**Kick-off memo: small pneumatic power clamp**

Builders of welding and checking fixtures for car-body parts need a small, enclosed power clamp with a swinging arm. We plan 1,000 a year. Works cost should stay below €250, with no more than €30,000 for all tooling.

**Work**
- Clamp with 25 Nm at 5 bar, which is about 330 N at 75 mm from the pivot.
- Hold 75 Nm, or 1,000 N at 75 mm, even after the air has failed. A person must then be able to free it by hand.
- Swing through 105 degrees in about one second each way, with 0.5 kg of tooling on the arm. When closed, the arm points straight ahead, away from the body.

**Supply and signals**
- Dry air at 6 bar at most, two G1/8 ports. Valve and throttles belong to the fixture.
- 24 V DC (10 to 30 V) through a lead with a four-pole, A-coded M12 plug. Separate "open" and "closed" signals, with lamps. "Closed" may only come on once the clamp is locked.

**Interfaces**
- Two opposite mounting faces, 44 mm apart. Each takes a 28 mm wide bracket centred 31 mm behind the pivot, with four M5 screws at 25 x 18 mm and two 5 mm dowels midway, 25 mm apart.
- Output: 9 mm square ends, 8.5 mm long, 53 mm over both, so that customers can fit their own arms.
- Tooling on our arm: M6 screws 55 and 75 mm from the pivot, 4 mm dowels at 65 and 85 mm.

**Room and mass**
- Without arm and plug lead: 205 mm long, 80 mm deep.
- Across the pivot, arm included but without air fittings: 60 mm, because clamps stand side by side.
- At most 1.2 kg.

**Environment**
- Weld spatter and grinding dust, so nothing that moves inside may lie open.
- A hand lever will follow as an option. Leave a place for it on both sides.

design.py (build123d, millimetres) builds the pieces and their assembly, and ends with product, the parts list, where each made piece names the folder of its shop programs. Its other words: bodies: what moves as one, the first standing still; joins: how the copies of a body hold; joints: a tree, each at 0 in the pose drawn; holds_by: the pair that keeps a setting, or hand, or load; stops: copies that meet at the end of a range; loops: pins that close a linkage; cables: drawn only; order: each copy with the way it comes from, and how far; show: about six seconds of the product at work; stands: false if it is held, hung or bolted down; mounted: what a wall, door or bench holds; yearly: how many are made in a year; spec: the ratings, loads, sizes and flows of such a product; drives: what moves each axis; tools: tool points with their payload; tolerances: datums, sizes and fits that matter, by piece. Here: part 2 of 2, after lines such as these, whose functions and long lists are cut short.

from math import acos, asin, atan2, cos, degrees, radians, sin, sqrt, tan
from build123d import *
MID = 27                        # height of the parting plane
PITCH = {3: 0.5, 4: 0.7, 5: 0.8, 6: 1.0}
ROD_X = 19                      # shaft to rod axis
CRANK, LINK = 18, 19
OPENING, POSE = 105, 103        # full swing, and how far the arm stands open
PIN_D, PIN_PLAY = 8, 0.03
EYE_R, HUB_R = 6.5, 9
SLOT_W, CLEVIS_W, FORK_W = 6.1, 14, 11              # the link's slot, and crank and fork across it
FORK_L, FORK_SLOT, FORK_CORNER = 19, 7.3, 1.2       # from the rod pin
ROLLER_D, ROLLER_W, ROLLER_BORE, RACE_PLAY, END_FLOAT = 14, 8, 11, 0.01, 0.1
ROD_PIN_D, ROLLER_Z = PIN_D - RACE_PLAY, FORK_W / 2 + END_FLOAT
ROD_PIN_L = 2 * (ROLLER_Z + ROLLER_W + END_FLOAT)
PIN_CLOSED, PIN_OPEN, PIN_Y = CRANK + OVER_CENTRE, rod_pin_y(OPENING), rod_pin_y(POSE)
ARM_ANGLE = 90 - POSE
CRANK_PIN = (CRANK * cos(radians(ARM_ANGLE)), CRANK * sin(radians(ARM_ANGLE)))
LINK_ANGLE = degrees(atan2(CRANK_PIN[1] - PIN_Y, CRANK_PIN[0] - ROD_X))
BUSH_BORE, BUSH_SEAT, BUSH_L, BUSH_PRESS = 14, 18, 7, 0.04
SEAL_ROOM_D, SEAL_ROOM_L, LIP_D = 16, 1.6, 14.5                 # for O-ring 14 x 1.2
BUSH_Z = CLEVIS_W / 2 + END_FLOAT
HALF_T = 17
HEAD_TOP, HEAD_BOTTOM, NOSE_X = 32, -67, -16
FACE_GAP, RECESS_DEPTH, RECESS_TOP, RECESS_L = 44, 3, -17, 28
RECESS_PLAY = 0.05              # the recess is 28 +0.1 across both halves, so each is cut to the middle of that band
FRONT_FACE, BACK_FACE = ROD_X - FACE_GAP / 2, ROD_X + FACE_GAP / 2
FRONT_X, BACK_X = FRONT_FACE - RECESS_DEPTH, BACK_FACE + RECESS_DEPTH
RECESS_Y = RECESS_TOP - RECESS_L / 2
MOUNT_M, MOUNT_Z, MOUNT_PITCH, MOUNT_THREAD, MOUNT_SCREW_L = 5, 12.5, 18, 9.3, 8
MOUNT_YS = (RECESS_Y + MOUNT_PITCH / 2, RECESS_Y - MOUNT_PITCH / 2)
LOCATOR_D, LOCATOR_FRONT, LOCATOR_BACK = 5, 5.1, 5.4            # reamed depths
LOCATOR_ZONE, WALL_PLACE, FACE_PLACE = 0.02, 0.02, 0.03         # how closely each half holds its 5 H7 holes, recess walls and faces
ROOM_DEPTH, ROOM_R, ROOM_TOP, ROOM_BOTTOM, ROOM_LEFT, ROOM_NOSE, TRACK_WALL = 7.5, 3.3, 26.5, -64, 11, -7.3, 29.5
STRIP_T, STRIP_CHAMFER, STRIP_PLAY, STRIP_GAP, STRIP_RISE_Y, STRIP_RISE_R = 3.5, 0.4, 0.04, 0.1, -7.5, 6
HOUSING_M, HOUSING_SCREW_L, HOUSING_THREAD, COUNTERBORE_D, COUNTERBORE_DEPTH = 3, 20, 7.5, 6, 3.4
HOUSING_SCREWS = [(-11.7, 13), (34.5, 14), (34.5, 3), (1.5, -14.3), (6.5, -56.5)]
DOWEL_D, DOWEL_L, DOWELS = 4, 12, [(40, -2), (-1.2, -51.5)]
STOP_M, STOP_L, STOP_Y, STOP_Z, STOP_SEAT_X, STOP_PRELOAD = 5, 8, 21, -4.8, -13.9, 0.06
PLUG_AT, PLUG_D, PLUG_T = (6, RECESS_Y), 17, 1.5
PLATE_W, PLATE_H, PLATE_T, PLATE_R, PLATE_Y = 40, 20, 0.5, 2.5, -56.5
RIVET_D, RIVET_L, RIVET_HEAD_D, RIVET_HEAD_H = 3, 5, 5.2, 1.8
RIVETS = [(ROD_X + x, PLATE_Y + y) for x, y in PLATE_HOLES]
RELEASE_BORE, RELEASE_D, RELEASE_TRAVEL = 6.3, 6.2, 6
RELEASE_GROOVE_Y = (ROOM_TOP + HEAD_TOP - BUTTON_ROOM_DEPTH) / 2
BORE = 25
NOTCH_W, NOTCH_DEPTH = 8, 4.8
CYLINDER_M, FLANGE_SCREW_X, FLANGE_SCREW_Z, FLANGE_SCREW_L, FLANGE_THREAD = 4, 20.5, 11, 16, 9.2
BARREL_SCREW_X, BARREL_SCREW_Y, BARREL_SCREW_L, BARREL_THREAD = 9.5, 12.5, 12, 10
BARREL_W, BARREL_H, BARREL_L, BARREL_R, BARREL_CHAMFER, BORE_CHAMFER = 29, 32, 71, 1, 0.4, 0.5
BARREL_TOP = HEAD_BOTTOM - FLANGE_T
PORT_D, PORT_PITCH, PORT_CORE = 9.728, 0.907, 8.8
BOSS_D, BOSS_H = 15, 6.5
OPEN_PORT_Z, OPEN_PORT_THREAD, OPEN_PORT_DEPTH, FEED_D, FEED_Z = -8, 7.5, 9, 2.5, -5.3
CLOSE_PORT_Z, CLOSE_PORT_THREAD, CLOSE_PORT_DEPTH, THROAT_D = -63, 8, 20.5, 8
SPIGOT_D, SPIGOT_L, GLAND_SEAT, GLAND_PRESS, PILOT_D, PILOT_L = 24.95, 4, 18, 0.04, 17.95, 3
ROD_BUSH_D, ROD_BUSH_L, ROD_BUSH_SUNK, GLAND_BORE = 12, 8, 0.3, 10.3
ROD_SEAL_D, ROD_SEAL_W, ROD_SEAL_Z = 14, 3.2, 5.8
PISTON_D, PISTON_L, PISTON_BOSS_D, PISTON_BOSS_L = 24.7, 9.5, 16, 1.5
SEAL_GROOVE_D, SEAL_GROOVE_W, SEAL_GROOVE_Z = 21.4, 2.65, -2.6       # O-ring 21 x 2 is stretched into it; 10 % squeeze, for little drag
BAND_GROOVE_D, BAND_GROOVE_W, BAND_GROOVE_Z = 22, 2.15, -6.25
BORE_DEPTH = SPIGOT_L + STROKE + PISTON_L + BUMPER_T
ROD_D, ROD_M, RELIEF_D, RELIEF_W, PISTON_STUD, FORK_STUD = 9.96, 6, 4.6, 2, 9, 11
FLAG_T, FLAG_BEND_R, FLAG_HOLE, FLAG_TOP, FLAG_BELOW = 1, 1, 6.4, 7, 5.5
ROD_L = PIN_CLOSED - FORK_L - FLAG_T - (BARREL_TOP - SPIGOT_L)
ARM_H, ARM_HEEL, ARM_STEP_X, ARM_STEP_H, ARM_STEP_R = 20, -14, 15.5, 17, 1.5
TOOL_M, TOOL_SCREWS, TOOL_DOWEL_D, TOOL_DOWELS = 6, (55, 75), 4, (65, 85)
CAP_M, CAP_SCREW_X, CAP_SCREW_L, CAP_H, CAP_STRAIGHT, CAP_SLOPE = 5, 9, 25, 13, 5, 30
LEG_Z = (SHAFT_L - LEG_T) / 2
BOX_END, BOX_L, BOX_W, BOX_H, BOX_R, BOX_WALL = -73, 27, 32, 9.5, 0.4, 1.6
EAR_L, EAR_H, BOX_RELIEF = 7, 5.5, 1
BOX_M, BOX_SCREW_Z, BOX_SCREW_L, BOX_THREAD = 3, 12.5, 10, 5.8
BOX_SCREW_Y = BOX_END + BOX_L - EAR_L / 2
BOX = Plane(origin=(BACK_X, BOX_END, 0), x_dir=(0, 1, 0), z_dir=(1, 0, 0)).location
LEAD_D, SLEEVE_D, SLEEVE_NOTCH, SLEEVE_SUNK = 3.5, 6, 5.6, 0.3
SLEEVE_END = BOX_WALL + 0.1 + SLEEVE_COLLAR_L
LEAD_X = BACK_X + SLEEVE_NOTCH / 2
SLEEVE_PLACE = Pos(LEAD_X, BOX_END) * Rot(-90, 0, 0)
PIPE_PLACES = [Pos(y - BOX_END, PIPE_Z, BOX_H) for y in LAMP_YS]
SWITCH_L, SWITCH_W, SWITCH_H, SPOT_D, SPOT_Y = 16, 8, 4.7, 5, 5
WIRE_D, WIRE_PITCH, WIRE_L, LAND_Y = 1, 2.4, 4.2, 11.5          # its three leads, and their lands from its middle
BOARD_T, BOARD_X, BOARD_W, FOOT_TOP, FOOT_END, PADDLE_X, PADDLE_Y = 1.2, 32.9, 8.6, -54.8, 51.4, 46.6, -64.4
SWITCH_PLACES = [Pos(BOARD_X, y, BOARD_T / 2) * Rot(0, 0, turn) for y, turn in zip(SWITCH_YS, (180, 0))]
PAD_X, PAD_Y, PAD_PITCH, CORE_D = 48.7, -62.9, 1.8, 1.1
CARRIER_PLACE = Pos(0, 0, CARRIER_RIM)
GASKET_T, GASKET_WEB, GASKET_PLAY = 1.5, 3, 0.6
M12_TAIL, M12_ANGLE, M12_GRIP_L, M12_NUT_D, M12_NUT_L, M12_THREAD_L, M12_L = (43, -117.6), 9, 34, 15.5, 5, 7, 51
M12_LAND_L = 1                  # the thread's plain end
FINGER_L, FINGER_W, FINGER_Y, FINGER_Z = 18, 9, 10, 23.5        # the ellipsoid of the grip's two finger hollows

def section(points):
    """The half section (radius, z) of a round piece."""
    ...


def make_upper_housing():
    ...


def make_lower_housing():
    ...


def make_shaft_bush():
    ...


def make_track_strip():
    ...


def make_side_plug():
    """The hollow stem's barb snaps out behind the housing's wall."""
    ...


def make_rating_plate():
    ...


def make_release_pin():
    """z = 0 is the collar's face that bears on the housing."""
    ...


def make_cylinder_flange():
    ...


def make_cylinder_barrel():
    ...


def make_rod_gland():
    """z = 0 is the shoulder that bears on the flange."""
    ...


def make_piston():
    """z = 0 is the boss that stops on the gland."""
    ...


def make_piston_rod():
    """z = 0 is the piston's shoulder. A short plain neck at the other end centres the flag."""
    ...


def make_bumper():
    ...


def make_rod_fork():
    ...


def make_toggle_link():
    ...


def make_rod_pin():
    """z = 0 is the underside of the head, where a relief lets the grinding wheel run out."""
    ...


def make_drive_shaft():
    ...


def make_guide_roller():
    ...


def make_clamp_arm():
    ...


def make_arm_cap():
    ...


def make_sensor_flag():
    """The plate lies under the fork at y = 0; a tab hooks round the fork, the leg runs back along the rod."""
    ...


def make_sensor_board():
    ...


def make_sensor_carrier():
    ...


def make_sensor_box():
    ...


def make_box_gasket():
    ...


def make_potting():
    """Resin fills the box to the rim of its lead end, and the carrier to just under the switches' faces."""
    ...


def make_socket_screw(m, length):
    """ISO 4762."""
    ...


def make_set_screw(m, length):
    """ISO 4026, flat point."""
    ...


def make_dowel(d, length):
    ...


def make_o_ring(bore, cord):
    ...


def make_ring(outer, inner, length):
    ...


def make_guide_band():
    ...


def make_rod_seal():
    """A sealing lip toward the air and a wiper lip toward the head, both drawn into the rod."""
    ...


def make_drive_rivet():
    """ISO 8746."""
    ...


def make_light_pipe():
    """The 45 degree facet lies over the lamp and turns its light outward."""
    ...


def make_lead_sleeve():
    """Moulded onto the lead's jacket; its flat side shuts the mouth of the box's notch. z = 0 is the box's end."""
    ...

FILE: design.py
def make_inductive_switch():
    """The sensing spot lies at the +y end of its top face; the three leads, cut short, leave the other end."""
    with BuildPart() as switch:
        with BuildSketch():
            RectangleRounded(SWITCH_W, SWITCH_L, 0.5)
        extrude(amount=SWITCH_H)
        with Locations((0, SPOT_Y, SWITCH_H)):
            Hole(SPOT_D / 2, 0.1)
        with BuildSketch(Plane.XZ.offset(SWITCH_L / 2)):
            with Locations(*[(k * WIRE_PITCH, WIRE_D / 2 + 0.1) for k in (-1, 0, 1)]):
                Circle(WIRE_D / 2)
        extrude(amount=WIRE_L)
    return switch.part


def make_plug_grip():
    """The moulded grip of the M12 plug; z runs from the lead to the contacts."""
    with BuildPart() as grip:
        with BuildSketch(Plane.XZ):
            with BuildLine():
                Polyline((4.2, 9), (3.6, 4), (4, 4), (3.6, 0), (0, 0), (0, M12_GRIP_L), (7.1, M12_GRIP_L), (7.5, M12_GRIP_L - 0.5))
                Spline((7.5, M12_GRIP_L - 0.5), (7.2, 26), (6.3, 17.5), (4.2, 9))
            make_face()
        revolve(axis=Axis.Z)
        for y in (FINGER_Y, -FINGER_Y):
            with BuildSketch(Plane.YZ):
                with Locations((y, FINGER_Z)):
                    Ellipse(FINGER_W / 2, FINGER_L / 2)
                    Rectangle(FINGER_W, 2 * FINGER_L, align=(Align.MIN, Align.CENTER), mode=Mode.SUBTRACT)
            revolve(axis=Axis((0, y, 0), (0, 0, 1)), mode=Mode.SUBTRACT)
    return grip.part


def make_plug_nut():
    start, r = M12_GRIP_L + 1.5, M12_NUT_D / 2
    neck = start + M12_NUT_L
    end = neck + M12_THREAD_L + M12_LAND_L
    turns = [p for k in range(M12_THREAD_L) for p in ((5.45, neck + k), (6, neck + k + 0.5))]
    with BuildPart() as nut:
        revolve(section([(5, start), (r - 0.5, start), (r, start + 0.5), (r, neck - 0.5), (r - 0.5, neck), *turns,
                         (5.45, neck + M12_THREAD_L), (5.45, end), (5, end)]), Axis.Z)
        with BuildSketch(Plane.XY.offset(start)):
            with PolarLocations(r, 30, start_angle=6):
                Rectangle(0.6, 0.6, rotation=45)
        extrude(amount=M12_NUT_L, mode=Mode.SUBTRACT)
    return nut.part


def make_plug_insert():
    collar = M12_GRIP_L + 1.5 + M12_NUT_L + M12_THREAD_L + M12_LAND_L
    with BuildPart() as insert:
        revolve(section([(0, M12_GRIP_L), (6, M12_GRIP_L), (6, M12_GRIP_L + 1.5), (5, M12_GRIP_L + 1.5), (5, collar), (5.7, collar),
                         (5.7, M12_L), (4.2, M12_L), (4.2, M12_L - 9), (0, M12_L - 9)]), Axis.Z)
        with BuildSketch(Plane.XY.offset(M12_L - 9)):
            with PolarLocations(2.5, 4, start_angle=45):
                Circle(0.5)
            with Locations((4.2, 0)):
                Circle(0.75)
        extrude(amount=7)
    return insert.part


# ---------------------------------------------------------------- places
def along_rod(y):
    """On the rod's axis, with z toward the head."""
    return Pos(ROD_X, y, MID) * Rot(-90, 0, 0)


def across(x, y, z, way=1):
    """With z pointing to the back face, or with way -1 to the front one, and x toward the head."""
    return Plane(origin=(x, y, MID + z), x_dir=(0, 1, 0), z_dir=(way, 0, 0)).location


def in_half(side, x, y, depth):
    """So far from the parting plane, with z pointing outward."""
    return Pos(x, y, MID + side * depth) * Rot(0 if side > 0 else 180, 0, 0)


SIDES = (1, -1)
HEAD = Pos(0, 0, MID)
ARM = HEAD * Rot(0, 0, ARM_ANGLE)
FORK = Pos(ROD_X, PIN_Y, MID)
PISTON_Y = PIN_Y - FORK_L - FLAG_T - ROD_L
M12_WAY = (sin(radians(M12_ANGLE)), -cos(radians(M12_ANGLE)), 0)
M12 = Plane(origin=(*M12_TAIL, M12_NUT_D / 2), x_dir=(-M12_WAY[1], M12_WAY[0], 0), z_dir=M12_WAY).location

if __name__ == "__main__":
    bush, strip, plug, roller, cap = make_shaft_bush(), make_track_strip(), make_side_plug(), make_guide_roller(), make_arm_cap()
    shaft_seal, dowel, rivet, switch, pipe = make_o_ring(14, 1.2), make_dowel(DOWEL_D, DOWEL_L), make_drive_rivet(), make_inductive_switch(), make_light_pipe()
    housing_screw, flange_screw = make_socket_screw(HOUSING_M, HOUSING_SCREW_L), make_socket_screw(CYLINDER_M, FLANGE_SCREW_L)
    barrel_screw, cap_screw = make_socket_screw(CYLINDER_M, BARREL_SCREW_L), make_socket_screw(CAP_M, CAP_SCREW_L)
    mount_screw, box_screw, cage = make_socket_screw(MOUNT_M, MOUNT_SCREW_L), make_socket_screw(BOX_M, BOX_SCREW_L), make_ring(ROLLER_BORE, PIN_D, ROLLER_W)
    assembly = Compound(children=[
        HEAD * make_lower_housing(),  # Lower housing-1
        HEAD * make_upper_housing(),  # Upper housing-1
        *[in_half(-1, x, y, HALF_T - COUNTERBORE_DEPTH) * housing_screw for x, y in HOUSING_SCREWS],  # Housing screw
        *[Pos(x, y, MID - DOWEL_L / 2) * dowel for x, y in DOWELS],  # Housing dowel
        across(STOP_PRELOAD - EYE_R - STOP_L, STOP_Y, STOP_Z, -1) * make_set_screw(STOP_M, STOP_L),  # Stop screw-1
        *[in_half(s, 0, 0, BUSH_Z) * bush for s in SIDES],  # Shaft bush
        *[in_half(s, 0, 0, BUSH_Z + BUSH_L + SEAL_ROOM_L / 2) * shaft_seal for s in SIDES],  # Shaft seal
        *[across(TRACK_WALL - STRIP_T / 2, 0, 0, s) * strip for s in SIDES],  # Track strip
        *[in_half(s, *PLUG_AT, HALF_T) * plug for s in SIDES],  # Side plug
        in_half(1, ROD_X, PLATE_Y, HALF_T) * make_rating_plate(),  # Rating plate-1
        *[in_half(1, x, y, HALF_T + PLATE_T) * rivet for x, y in RIVETS],  # Drive rivet
        *[Pos(BACK_FACE, y, MID + s * MOUNT_Z) * Rot(0, 90, 0) * mount_screw for s in SIDES for y in MOUNT_YS],  # Mounting screw
        along_rod(ROOM_TOP) * make_release_pin(),  # Release pin-1
        along_rod(RELEASE_GROOVE_Y) * make_o_ring(6, 1.2),  # Release seal-1
        along_rod(BARREL_TOP) * make_cylinder_flange(),  # Cylinder flange-1
        *[Pos(ROD_X + k * FLANGE_SCREW_X, BARREL_TOP, MID + s * FLANGE_SCREW_Z) * Rot(90, 0, 0) * flange_screw for s in SIDES for k in SIDES],  # Flange screw
        along_rod(BARREL_TOP) * make_cylinder_barrel(),  # Cylinder barrel-1
        *[along_rod(HEAD_BOTTOM - NOTCH_DEPTH) * Pos(k * BARREL_SCREW_X, s * BARREL_SCREW_Y) * barrel_screw for s in SIDES for k in SIDES],  # Barrel screw
        along_rod(BARREL_TOP - BORE_DEPTH) * make_bumper(),  # Bumper-1
        along_rod(BARREL_TOP) * make_rod_gland(),  # Rod gland-1
        along_rod(BARREL_TOP - SPIGOT_L / 2) * make_o_ring(22.5, 1.5),  # Gland seal-1
        along_rod(BARREL_TOP - SPIGOT_L + ROD_BUSH_SUNK) * make_ring(ROD_BUSH_D, 10, ROD_BUSH_L),  # Rod bush-1
        along_rod(BARREL_TOP + ROD_SEAL_Z + 0.2) * make_rod_seal(),  # Rod seal-1
        along_rod(PISTON_Y) * make_piston(),  # Piston-1
        along_rod(PISTON_Y + SEAL_GROOVE_Z - SEAL_GROOVE_W / 2) * make_o_ring((BORE + SEAL_GROOVE_D) / 2 - 2, 2),  # Piston seal-1
        along_rod(PISTON_Y + BAND_GROOVE_Z - BAND_GROOVE_W + 0.07) * make_guide_band(),  # Guide band-1
        along_rod(PISTON_Y) * make_piston_rod(),  # Piston rod-1
        along_rod(PISTON_Y - RELIEF_W / 2) * make_o_ring(4.5, 1.5),  # Stud seal-1
        FORK * Pos(0, -FORK_L) * make_sensor_flag(),  # Sensor flag-1
        FORK * make_rod_fork(),  # Rod fork-1
        FORK * Pos(0, 0, -ROD_PIN_L / 2) * make_rod_pin(),  # Rod pin-1
        *[in_half(s, ROD_X, PIN_Y, ROLLER_Z) * roller for s in SIDES],  # Guide roller
        *[in_half(s, ROD_X, PIN_Y, ROLLER_Z) * cage for s in SIDES],  # Needle cage
        FORK * Rot(0, 0, LINK_ANGLE) * make_toggle_link(),  # Toggle link-1
        ARM * make_drive_shaft(),  # Drive shaft-1
        ARM * Pos(CRANK, 0, -CLEVIS_W / 2) * make_dowel(PIN_D, CLEVIS_W),  # Crank pin-1
        ARM * make_clamp_arm(),  # Clamp arm-1
        *[ARM * Pos(0, 0, s * LEG_Z) * cap for s in SIDES],  # Arm cap
        *[ARM * Pos(k * CAP_SCREW_X, ARM_STEP_H, s * LEG_Z) * Rot(-90, 0, 0) * cap_screw for s in SIDES for k in SIDES],  # Cap screw
        HEAD * CARRIER_PLACE * make_sensor_carrier(),  # Sensor carrier-1
        Pos(0, 0, MID - BOARD_T / 2) * make_sensor_board(),  # Sensor board-1
        *[HEAD * place * switch for place in SWITCH_PLACES],  # Inductive switch
        HEAD * BOX * make_sensor_box(),  # Sensor box-1
        *[HEAD * BOX * place * pipe for place in PIPE_PLACES],  # Light pipe
        HEAD * SLEEVE_PLACE * make_lead_sleeve(),  # Lead sleeve-1
        HEAD * make_potting(),  # Potting-1
        across(BACK_X + BOX_RELIEF - GASKET_T, 0, 0) * make_box_gasket(),  # Box gasket-1
        *[Pos(BACK_X + EAR_H, BOX_SCREW_Y, MID + s * BOX_SCREW_Z) * Rot(0, 90, 0) * box_screw for s in SIDES],  # Box screw
        M12 * make_plug_grip(),  # Plug grip-1
        M12 * make_plug_insert(),  # Plug insert-1
        M12 * make_plug_nut(),  # Plug nut-1
    ])


# ---------------------------------------------------------------- product
def copies(name, count):
    return [f"{name}-{k + 1}" for k in range(count)]


def put(names, way=None, travel=None, **more):
    step = {"put": [names] if isinstance(names, str) else names, **more}
    return {**step, "from": list(way), "travel": travel} if way else step


def made(name, material, finish, **more):
    return {name: {"folder": name.lower().replace(" ", "_"), "material": material, "finish": finish, **more}}


def screw(name, m, length):
    return {name: {"bought": f"ISO4762 M{m}x{length}", "finish": "zinc steel"}}


def thread(male, start, end, d=ROD_M, pitch=PITCH[ROD_M]):
    return {"male": male, "d": d, "pitch": pitch, "from": list(start), "to": list(end)}


def on_arm(x, y):
    return list((ARM * Pos(x, y)).position)


def half_steps(side, name):
    """One housing half with what is fixed in it."""
    n, inside, outside = 1 if side > 0 else 2, (0, 0, -side), (0, 0, side)
    return [put(f"{name}-1"), put(f"Shaft seal-{n}", inside, 25), put(f"Shaft bush-{n}", inside, 25),
            put(f"Track strip-{n}", inside, 25), put(f"Side plug-{n}", outside, 15)]


def mounting_tolerances(side):
    """A bracket spans both halves, so each holds its share of the mounting faces to its parting face, bush seat and dowel hole."""
    features = []
    for x, way in ((FRONT_FACE, -1), (BACK_FACE, 1)):
        features += [{"at": [x - way * LOCATOR_D / 2, RECESS_Y, side * MOUNT_Z], "size": "H7", "position": LOCATOR_ZONE},
                     {"at": [x, RECESS_Y, side * MOUNT_Z / 2], "place": FACE_PLACE},
                     *[{"at": [x + way * RECESS_DEPTH / 2, RECESS_Y + k * (RECESS_L + RECESS_PLAY) / 2, side * MOUNT_Z], "place": WALL_PLACE} for k in SIDES]]
    datums = [[0, ROOM_BOTTOM, 0], [BUSH_SEAT / 2, 0, side * (BUSH_Z + BUSH_L / 2)], [*DOWELS[1], side * DOWEL_L / 4]]
    return {"general": "ISO 2768-mK", "datums": datums, "features": features}


def stroke(travel, seconds, **more):
    """The piston goes to travel, and the rollers roll along with it."""
    turn = -degrees(2 * travel / ROLLER_D)
    return {"move": {"piston": travel, "upper roller": turn, "lower roller": turn, **more}, "seconds": seconds}


def core(colour, k, side):
    """One core of the lead, from the end of the jacket to its pad."""
    way = [0, 1, 0]
    return {"d": CORE_D, "finish": f"{colour} plastic", "through": [["frame", [LEAD_X + k * 0.65, BOX_END + SLEEVE_END, MID + side * 0.9], way],
                                                                     ["frame", [PAD_X + k * PAD_PITCH / 2, PAD_Y - 0.5, MID + side * (BOARD_T + CORE_D) / 2], way],
                                                                     ["frame", [PAD_X + k * PAD_PITCH / 2, PAD_Y + 0.5, MID + side * (BOARD_T + CORE_D) / 2], way]]}


X, Y, Z, NEG_X, NEG_Y, NEG_Z = (1, 0, 0), (0, 1, 0), (0, 0, 1), (-1, 0, 0), (0, -1, 0), (0, 0, -1)
ALONG_ARM = (cos(radians(ARM_ANGLE)), sin(radians(ARM_ANGLE)), 0)
ABOVE_ARM, BELOW_ARM = (-ALONG_ARM[1], ALONG_ARM[0], 0), (ALONG_ARM[1], -ALONG_ARM[0], 0)
TO_OPEN, TO_CLOSED = PIN_OPEN - PIN_Y, PIN_CLOSED - PIN_Y
ALUMINIUM, CASE_STEEL = "aluminium 6061-T6", "case-hardening steel 16MnCr5"
TOUGH_STEEL = "alloy steel 42CrMo4"     # bought quenched and tempered
M12_LEAD = "sensor lead with straight plug M12x1, 4-pole, A-coded, 30 V 4 A"

product = {
    "name": "Pneumatic power clamp, 25 mm bore",
    "yearly": 1000,
    "pieces": {
        **made("Lower housing", ALUMINIUM, "aluminium"),
        **made("Upper housing", ALUMINIUM, "aluminium"),
        **made("Shaft bush", "phosphor bronze", "bronze"),
        **made("Track strip", "tool steel O1", "steel"),
        **made("Side plug", "TPE", "black plastic"),
        **made("Rating plate", "aluminium 1050-H14", "aluminium"),
        **made("Release pin", "stainless steel 303", "stainless steel"),
        **made("Cylinder flange", ALUMINIUM, "aluminium"),
        **made("Cylinder barrel", ALUMINIUM, "aluminium", threads=[
            thread(False, (0, BARREL_H / 2 + BOSS_H, OPEN_PORT_Z), (0, BARREL_H / 2 + BOSS_H - OPEN_PORT_THREAD, OPEN_PORT_Z), PORT_D, PORT_PITCH),
            thread(False, (0, BARREL_H / 2, CLOSE_PORT_Z), (0, BARREL_H / 2 - CLOSE_PORT_THREAD, CLOSE_PORT_Z), PORT_D, PORT_PITCH)]),
        **made("Bumper", "rubber NBR", "black rubber"),
        **made("Rod gland", ALUMINIUM, "aluminium"),
        **made("Piston", ALUMINIUM, "aluminium", threads=[thread(False, (0, 0, -RELIEF_W), (0, 0, -PISTON_L))]),
        **made("Piston rod", "stainless steel 303", "stainless steel", threads=[
            thread(True, (0, 0, -RELIEF_W), (0, 0, -PISTON_STUD)), thread(True, (0, 0, ROD_L + FLAG_T + RELIEF_W), (0, 0, ROD_L + FORK_STUD))]),
        **made("Sensor flag", "steel DC01", "zinc steel"),
        **made("Rod fork", TOUGH_STEEL, "blackened steel", threads=[thread(False, (0, -FORK_L, 0), (0, -FORK_SLOT, 0))]),
        **made("Rod pin", "bearing steel 100Cr6", "steel"),
        **made("Guide roller", "bearing steel 100Cr6", "steel"),
        **made("Toggle link", CASE_STEEL, "steel"),
        **made("Drive shaft", TOUGH_STEEL, "steel"),
        **made("Clamp arm", TOUGH_STEEL, "blackened steel"),
        **made("Arm cap", TOUGH_STEEL, "blackened steel"),
        **made("Sensor carrier", "PBT-GF30", "black plastic"),
        **made("Sensor board", "FR4", "green plastic"),
        **made("Sensor box", "PBT-GF30", "black plastic"),
        **made("Box gasket", "foam", "black rubber"),       # closed-cell EPDM, self-adhesive on one side
        **screw("Housing screw", HOUSING_M, HOUSING_SCREW_L),
        **screw("Mounting screw", MOUNT_M, MOUNT_SCREW_L),
        **screw("Flange screw", CYLINDER_M, FLANGE_SCREW_L),
        **screw("Barrel screw", CYLINDER_M, BARREL_SCREW_L),
        **screw("Cap screw", CAP_M, CAP_SCREW_L),       # class 10.9, tightened to 9 kN
        **screw("Box screw", BOX_M, BOX_SCREW_L),
        "Housing dowel": {"bought": f"ISO2338 {DOWEL_D}x{DOWEL_L}"},
        "Stop screw": {"bought": f"ISO4026 M{STOP_M}x{STOP_L}", "finish": "blackened steel"},
        "Crank pin": {"bought": f"hardened dowel pin ISO 8734 {PIN_D}x{CLEVIS_W}", "material": "bearing steel 100Cr6", "finish": "steel"},
        "Drive rivet": {"bought": f"round-head grooved pin ISO 8746 {RIVET_D}x{RIVET_L}", "material": "mild steel S235", "finish": "steel"},
        "Shaft seal": {"bought": "ORING 14x1.2", "material": "rubber NBR"},
        "Release seal": {"bought": "ORING 6x1.2", "material": "rubber NBR"},
        "Gland seal": {"bought": "ORING 22.5x1.5", "material": "rubber NBR"},
        "Piston seal": {"bought": "ORING 21x2", "material": "rubber NBR"},
        "Stud seal": {"bought": "ORING 4.5x1.5", "material": "rubber NBR"},
        "Rod seal": {"bought": "pneumatic rod seal with wiper lip 10x14x2.8, NBR", "material": "rubber NBR", "finish": "black rubber"},
        "Rod bush": {"bought": "wrapped plain bush 10x12x8, PTFE on bronze", "material": "phosphor bronze", "finish": "bronze"},
        "Needle cage": {"bought": "needle roller cage K 8x11x8, static rating 2.9 kN", "material": "bearing steel 100Cr6", "finish": "steel", "grams": 1},
        "Guide band": {"bought": "slit PTFE guide band 25x22x2", "material": "PTFE", "finish": "brown plastic"},
        "Inductive switch": {"bought": "flat inductive proximity switch 16x8x4.7, 10-30 V DC 100 mA, PNP, normally open, 1.5 mm, reverse-polarity protected", "material": "PBT-GF30", "finish": "yellow plastic", "grams": 1.5},
        "Light pipe": {"bought": "light pipe 1.5x4.6 with mirrored 45 degree facet", "material": "PC", "finish": "clear"},
        "Lead sleeve": {"bought": "moulded-on slide-in rubber grommet 3.5x6x2.9 with collar 8", "material": "rubber CR", "finish": "black rubber"},
        "Potting": {"bought": "clear two-part polyurethane potting resin", "material": "polyurethane resin", "finish": "clear", "grams": 5},
        "Plug grip": {"bought": M12_LEAD, "material": "TPU", "finish": "#1f7a48 plastic", "grams": 6},
        "Plug insert": {"bought": M12_LEAD, "material": "PA6-GF30", "finish": "black plastic", "grams": 2},
        "Plug nut": {"bought": M12_LEAD, "material": "brass C360", "finish": "nickel", "grams": 6},
    },
    "bodies": {
        "frame": ["Lower housing-1", "Upper housing-1"],
        "rod": ["Piston-1", "Piston seal-1", "Guide band-1", "Piston rod-1", "Stud seal-1", "Sensor flag-1", "Rod fork-1"],
        "link": ["Toggle link-1", "Rod pin-1"],
        "arm": ["Drive shaft-1", "Crank pin-1", "Clamp arm-1", *copies("Arm cap", 2), *copies("Cap screw", 4)],
        "upper roller": ["Guide roller-1", "Needle cage-1"],
        "lower roller": ["Guide roller-2", "Needle cage-2"],
        "release pin": ["Release pin-1"],
    },
    "joins": [
        *[[f"{name}-{n}", half, how] for n, half in ((1, "Upper housing-1"), (2, "Lower housing-1"))
          for name, how in (("Shaft bush", "press"), ("Track strip", "glue"), ("Side plug", "snap"))],        # the strips with retaining compound
        *[[pin, "Lower housing-1", "press"] for pin in copies("Housing dowel", 2)],
        *[[pin, "Upper housing-1", "press"] for pin in copies("Drive rivet", 2)],
        ["Rod gland-1", "Cylinder flange-1", "press"], ["Rod bush-1", "Rod gland-1", "press"], ["Bumper-1", "Cylinder barrel-1", "glue"],
        ["Piston-1", "Piston rod-1", "glue"], ["Rod fork-1", "Piston rod-1", "glue"],       # medium-strength threadlocker
        ["Stop screw-1", "Lower housing-1", "glue"],        # threadlocker keeps its setting and seals it
        ["Rod pin-1", "Toggle link-1", "press"], ["Crank pin-1", "Drive shaft-1", "press"],
        # Each switch is stuck to the board, and its leads are soldered to open lands beyond its end
        *[[name, "Sensor board-1", "solder"] for name in copies("Inductive switch", 2)],
        *[[name, "Sensor box-1", "glue"] for name in copies("Light pipe", 3)],
        *[[f"{name}-1", "Potting-1", "glue"] for name in ("Sensor box", "Sensor carrier", "Sensor board", "Lead sleeve", "Box gasket")],
    ],
    "joints": [
        {"name": "piston", "type": "slide", "on": "frame", "moves": "rod", "at": [ROD_X, BARREL_TOP, MID], "axis": Y, "range": [TO_OPEN, TO_CLOSED]},
        {"name": "link", "type": "hinge", "on": "rod", "moves": "link", "at": [ROD_X, PIN_Y, MID], "axis": Z},
        {"name": "arm", "type": "hinge", "on": "frame", "moves": "arm", "at": [0, 0, MID], "axis": Z, "range": [POSE - OPENING, POSE]},
        {"name": "upper roller", "type": "hinge", "on": "link", "moves": "upper roller", "at": [ROD_X, PIN_Y, MID + ROLLER_Z + ROLLER_W / 2], "axis": Z},
        {"name": "lower roller", "type": "hinge", "on": "link", "moves": "lower roller", "at": [ROD_X, PIN_Y, MID - ROLLER_Z - ROLLER_W / 2], "axis": Z},
        {"name": "release", "type": "slide", "on": "frame", "moves": "release pin", "at": [ROD_X, HEAD_TOP, MID], "axis": NEG_Y, "range": [0, RELEASE_TRAVEL],
         "holds_by": ["Release seal-1", "Release pin-1"]},
    ],
    "loops": [{"between": ["link", "arm"], "at": [*CRANK_PIN, MID], "axis": Z}],
    "stops": [
        {"joint": "piston", "at": TO_OPEN, "between": ["Piston-1", "Bumper-1"]},
        {"joint": "piston", "at": TO_CLOSED, "between": ["Piston-1", "Rod gland-1"]},
        {"joint": "arm", "at": POSE, "between": ["Drive shaft-1", "Stop screw-1"]},
        {"joint": "release", "at": 0, "between": ["Release pin-1", "Lower housing-1"]},
        {"joint": "release", "at": RELEASE_TRAVEL, "between": ["Release pin-1", "Lower housing-1"]},
    ],
    # Closing: 245 N at 5 bar and 295 N at 6 bar. Opening, on the rod side: 206 N and 248 N
    # Undoing 25 N m takes 1390 N x (0.037 over centre + 0.15 x 4 / 19 at the crank pin + 0.004 at the needles) + 25 N of seals = 126 N.
    "drives": [{"joint": "piston", "by": ["Cylinder barrel-1", "Piston-1"], "rated": 245, "peak": 295, "speed": 42}],
    "tools": [{"on": "Clamp arm-1", "at": on_arm(TOOL_SCREWS[1], ARM_H), "payload_kg": 0.5}],
    # Air: 6 bar at most from the fixture's 5/2 valve; the rear port closes the arm, the front port opens it.
    # Supply: one rail, 24 V DC (10 to 30 V), 40 mA and up to 100 mA an output, from the fixture's controller through the M12 lead.
    # Brown, pin 1: plus, straight to both switches and through D1 to the green lamp. Blue, pin 3: 0 V.
    # White, pin 2: "open" switch and yellow lamp, to a controller input. Black, pin 4: "closed" switch and red lamp, to a controller input.
    # The toggle lock is the brake; the stop circuit belongs to the fixture.
    "cables": [
        {"d": LEAD_D, "finish": "black rubber", "through": [
            ["frame", [LEAD_X, BOX_END + SLEEVE_END, MID], NEG_Y], ["frame", [LEAD_X, BOX_END - 2, MID], NEG_Y],
            ["frame", [43.6, -96, 18.5], [-0.1, -0.8, -0.6]], ["frame", [*M12_TAIL, M12_NUT_D / 2], M12_WAY]]},
        core("brown", -1, 1), core("blue", 1, 1), core("white", -1, -1), core("black", 1, -1),
    ],
    # The housing, flange, barrel and cap screws go in with medium-strength threadlocker, and the halves close on liquid flange sealant;
    # pins, needles and seals are greased.
    "order": [
        *half_steps(-1, "Lower housing"),
        put(copies("Housing dowel", 2), Z, 30),
        {"group": "box", "steps": [put("Sensor box-1"), put(copies("Light pipe", 3), X, 8), put("Lead sleeve-1", NEG_X, 12)]},
        {"group": "board", "steps": [put("Sensor board-1"), put(copies("Inductive switch", 2), Z, 10)]},
        {"group": "cassette", "steps": [put("Sensor carrier-1"), put("@board", Z, 20), put("Box gasket-1", X, 12), put("@box", X, 20),
                                        put("Potting-1", in_place="poured")]},
        put("@cassette", Z, 35),
        {"group": "flange", "steps": [put("Rod gland-1"), put("Rod seal-1", NEG_Y, 20), put("Rod bush-1", NEG_Y, 15),
                                      put("Gland seal-1", NEG_Y, 10), put("Cylinder flange-1", Y, 20)]},
        {"group": "piston", "steps": [put("Piston-1"), put("Piston seal-1", Y, 12), put("Guide band-1", in_place="opened")]},
        {"group": "barrel", "steps": [put("Cylinder barrel-1"), put("Bumper-1", Y, 70)]},
        {"group": "rod pin", "steps": [put("Rod pin-1"), put("Needle cage-2", Z, 30), put("Guide roller-2", Z, 30)]},
        # Both of the rod's threads are tightened at once, with the fork's flats in a vice and a pin spanner in the piston.
        {"group": "drive", "steps": [
            put("Piston rod-1"), put("Sensor flag-1", Y, 35), put("Rod fork-1", Y, 20), put("@flange", NEG_Y, 70), put("Stud seal-1", NEG_Y, 12),
            put("@piston", NEG_Y, 15), put("@barrel", NEG_Y, 65), put(copies("Barrel screw", 4), Y, 20),
            put("Toggle link-1", Y, 20), put("@rod pin", NEG_Z, 30),       # pressed home against a feeler that keeps the roller's float
            put("Drive shaft-1", [-v for v in ALONG_ARM], 25), put("Crank pin-1", Z, 20),
            put("Needle cage-1", Z, 12), put("Guide roller-1", Z, 12)]},
        put("@drive", Z, 45),
        {"group": "release", "steps": [put("Release pin-1"), put("Release seal-1", in_place="opened")]},
        put("@release", Z, 15),
        {"group": "upper half", "steps": [*half_steps(1, "Upper housing"), put("Rating plate-1", Z, 10), put(copies("Drive rivet", 2), Z, 12)]},
        put("@upper half", Z, 35),
        put(copies("Housing screw", 5), NEG_Z, 30),
        put(copies("Flange screw", 4), NEG_Y, 25),
        put("Stop screw-1", NEG_X, 12),
        put(copies("Box screw", 2), X, 15),     # tightened once "closed" comes on only past dead centre
        # Plug, lead and sleeve come as one unit, which is soldered to the board before the box is put on
        put(["Plug grip-1", "Plug insert-1", "Plug nut-1"], X, 20),
        put(copies("Mounting screw", 4), X, 15),        # parked in their threads; a bracket needs longer ones
        put("Clamp arm-1", ABOVE_ARM, 50),
        put(copies("Arm cap", 2), BELOW_ARM, 6),
        put(copies("Cap screw", 4), ABOVE_ARM, 30),
    ],
    "show": [
        stroke(TO_CLOSED, 1.1), {"light": True, "seconds": 0.6}, stroke(TO_CLOSED - RELEASE_TRAVEL, 0.5, release=RELEASE_TRAVEL), stroke(TO_OPEN, 1.1),
        stroke(TO_CLOSED - RELEASE_TRAVEL, 1.1), stroke(TO_CLOSED, 0.5, release=0), stroke(0, 1.1),
    ],
    "stands": False,
    "mounted": ["Lower housing-1", "Upper housing-1"],
    "tolerances": {"Upper housing": mounting_tolerances(1), "Lower housing": mounting_tolerances(-1)},
    "spec": {
        "grams": 1000,
        "volts": 24,
        "mates": [["Cylinder barrel-1", "G1/8"], ["Upper housing-1", "M5"], ["Lower housing-1", "M5"]],
        "loads": [{"in": "Cylinder barrel-1", "bar": 6}, {"joint": "arm", "newton_metres": 75}],
        # The 25 N m come in the last degree before closure only; in mid swing the arm gives about 4 N m
        "work": [{"drive": "piston", "by": "fluid", "out": "arm", "travel": OPENING, "newtons": 25000, "rated": 245}],
        "flows": [
            {"of": "air", "bar": 6, "in": [ROD_X, BARREL_TOP + CLOSE_PORT_Z, MID - BARREL_H / 2 + 1], "out": [ROD_X, BARREL_TOP - BORE_DEPTH + 1, MID], "bore": 6},
            {"of": "air", "bar": 6, "in": [ROD_X, BARREL_TOP + OPEN_PORT_Z, MID - BARREL_H / 2 - BOSS_H + 1], "out": [ROD_X, BARREL_TOP - 20, MID + 9], "bore": 2},
        ],
    },
}
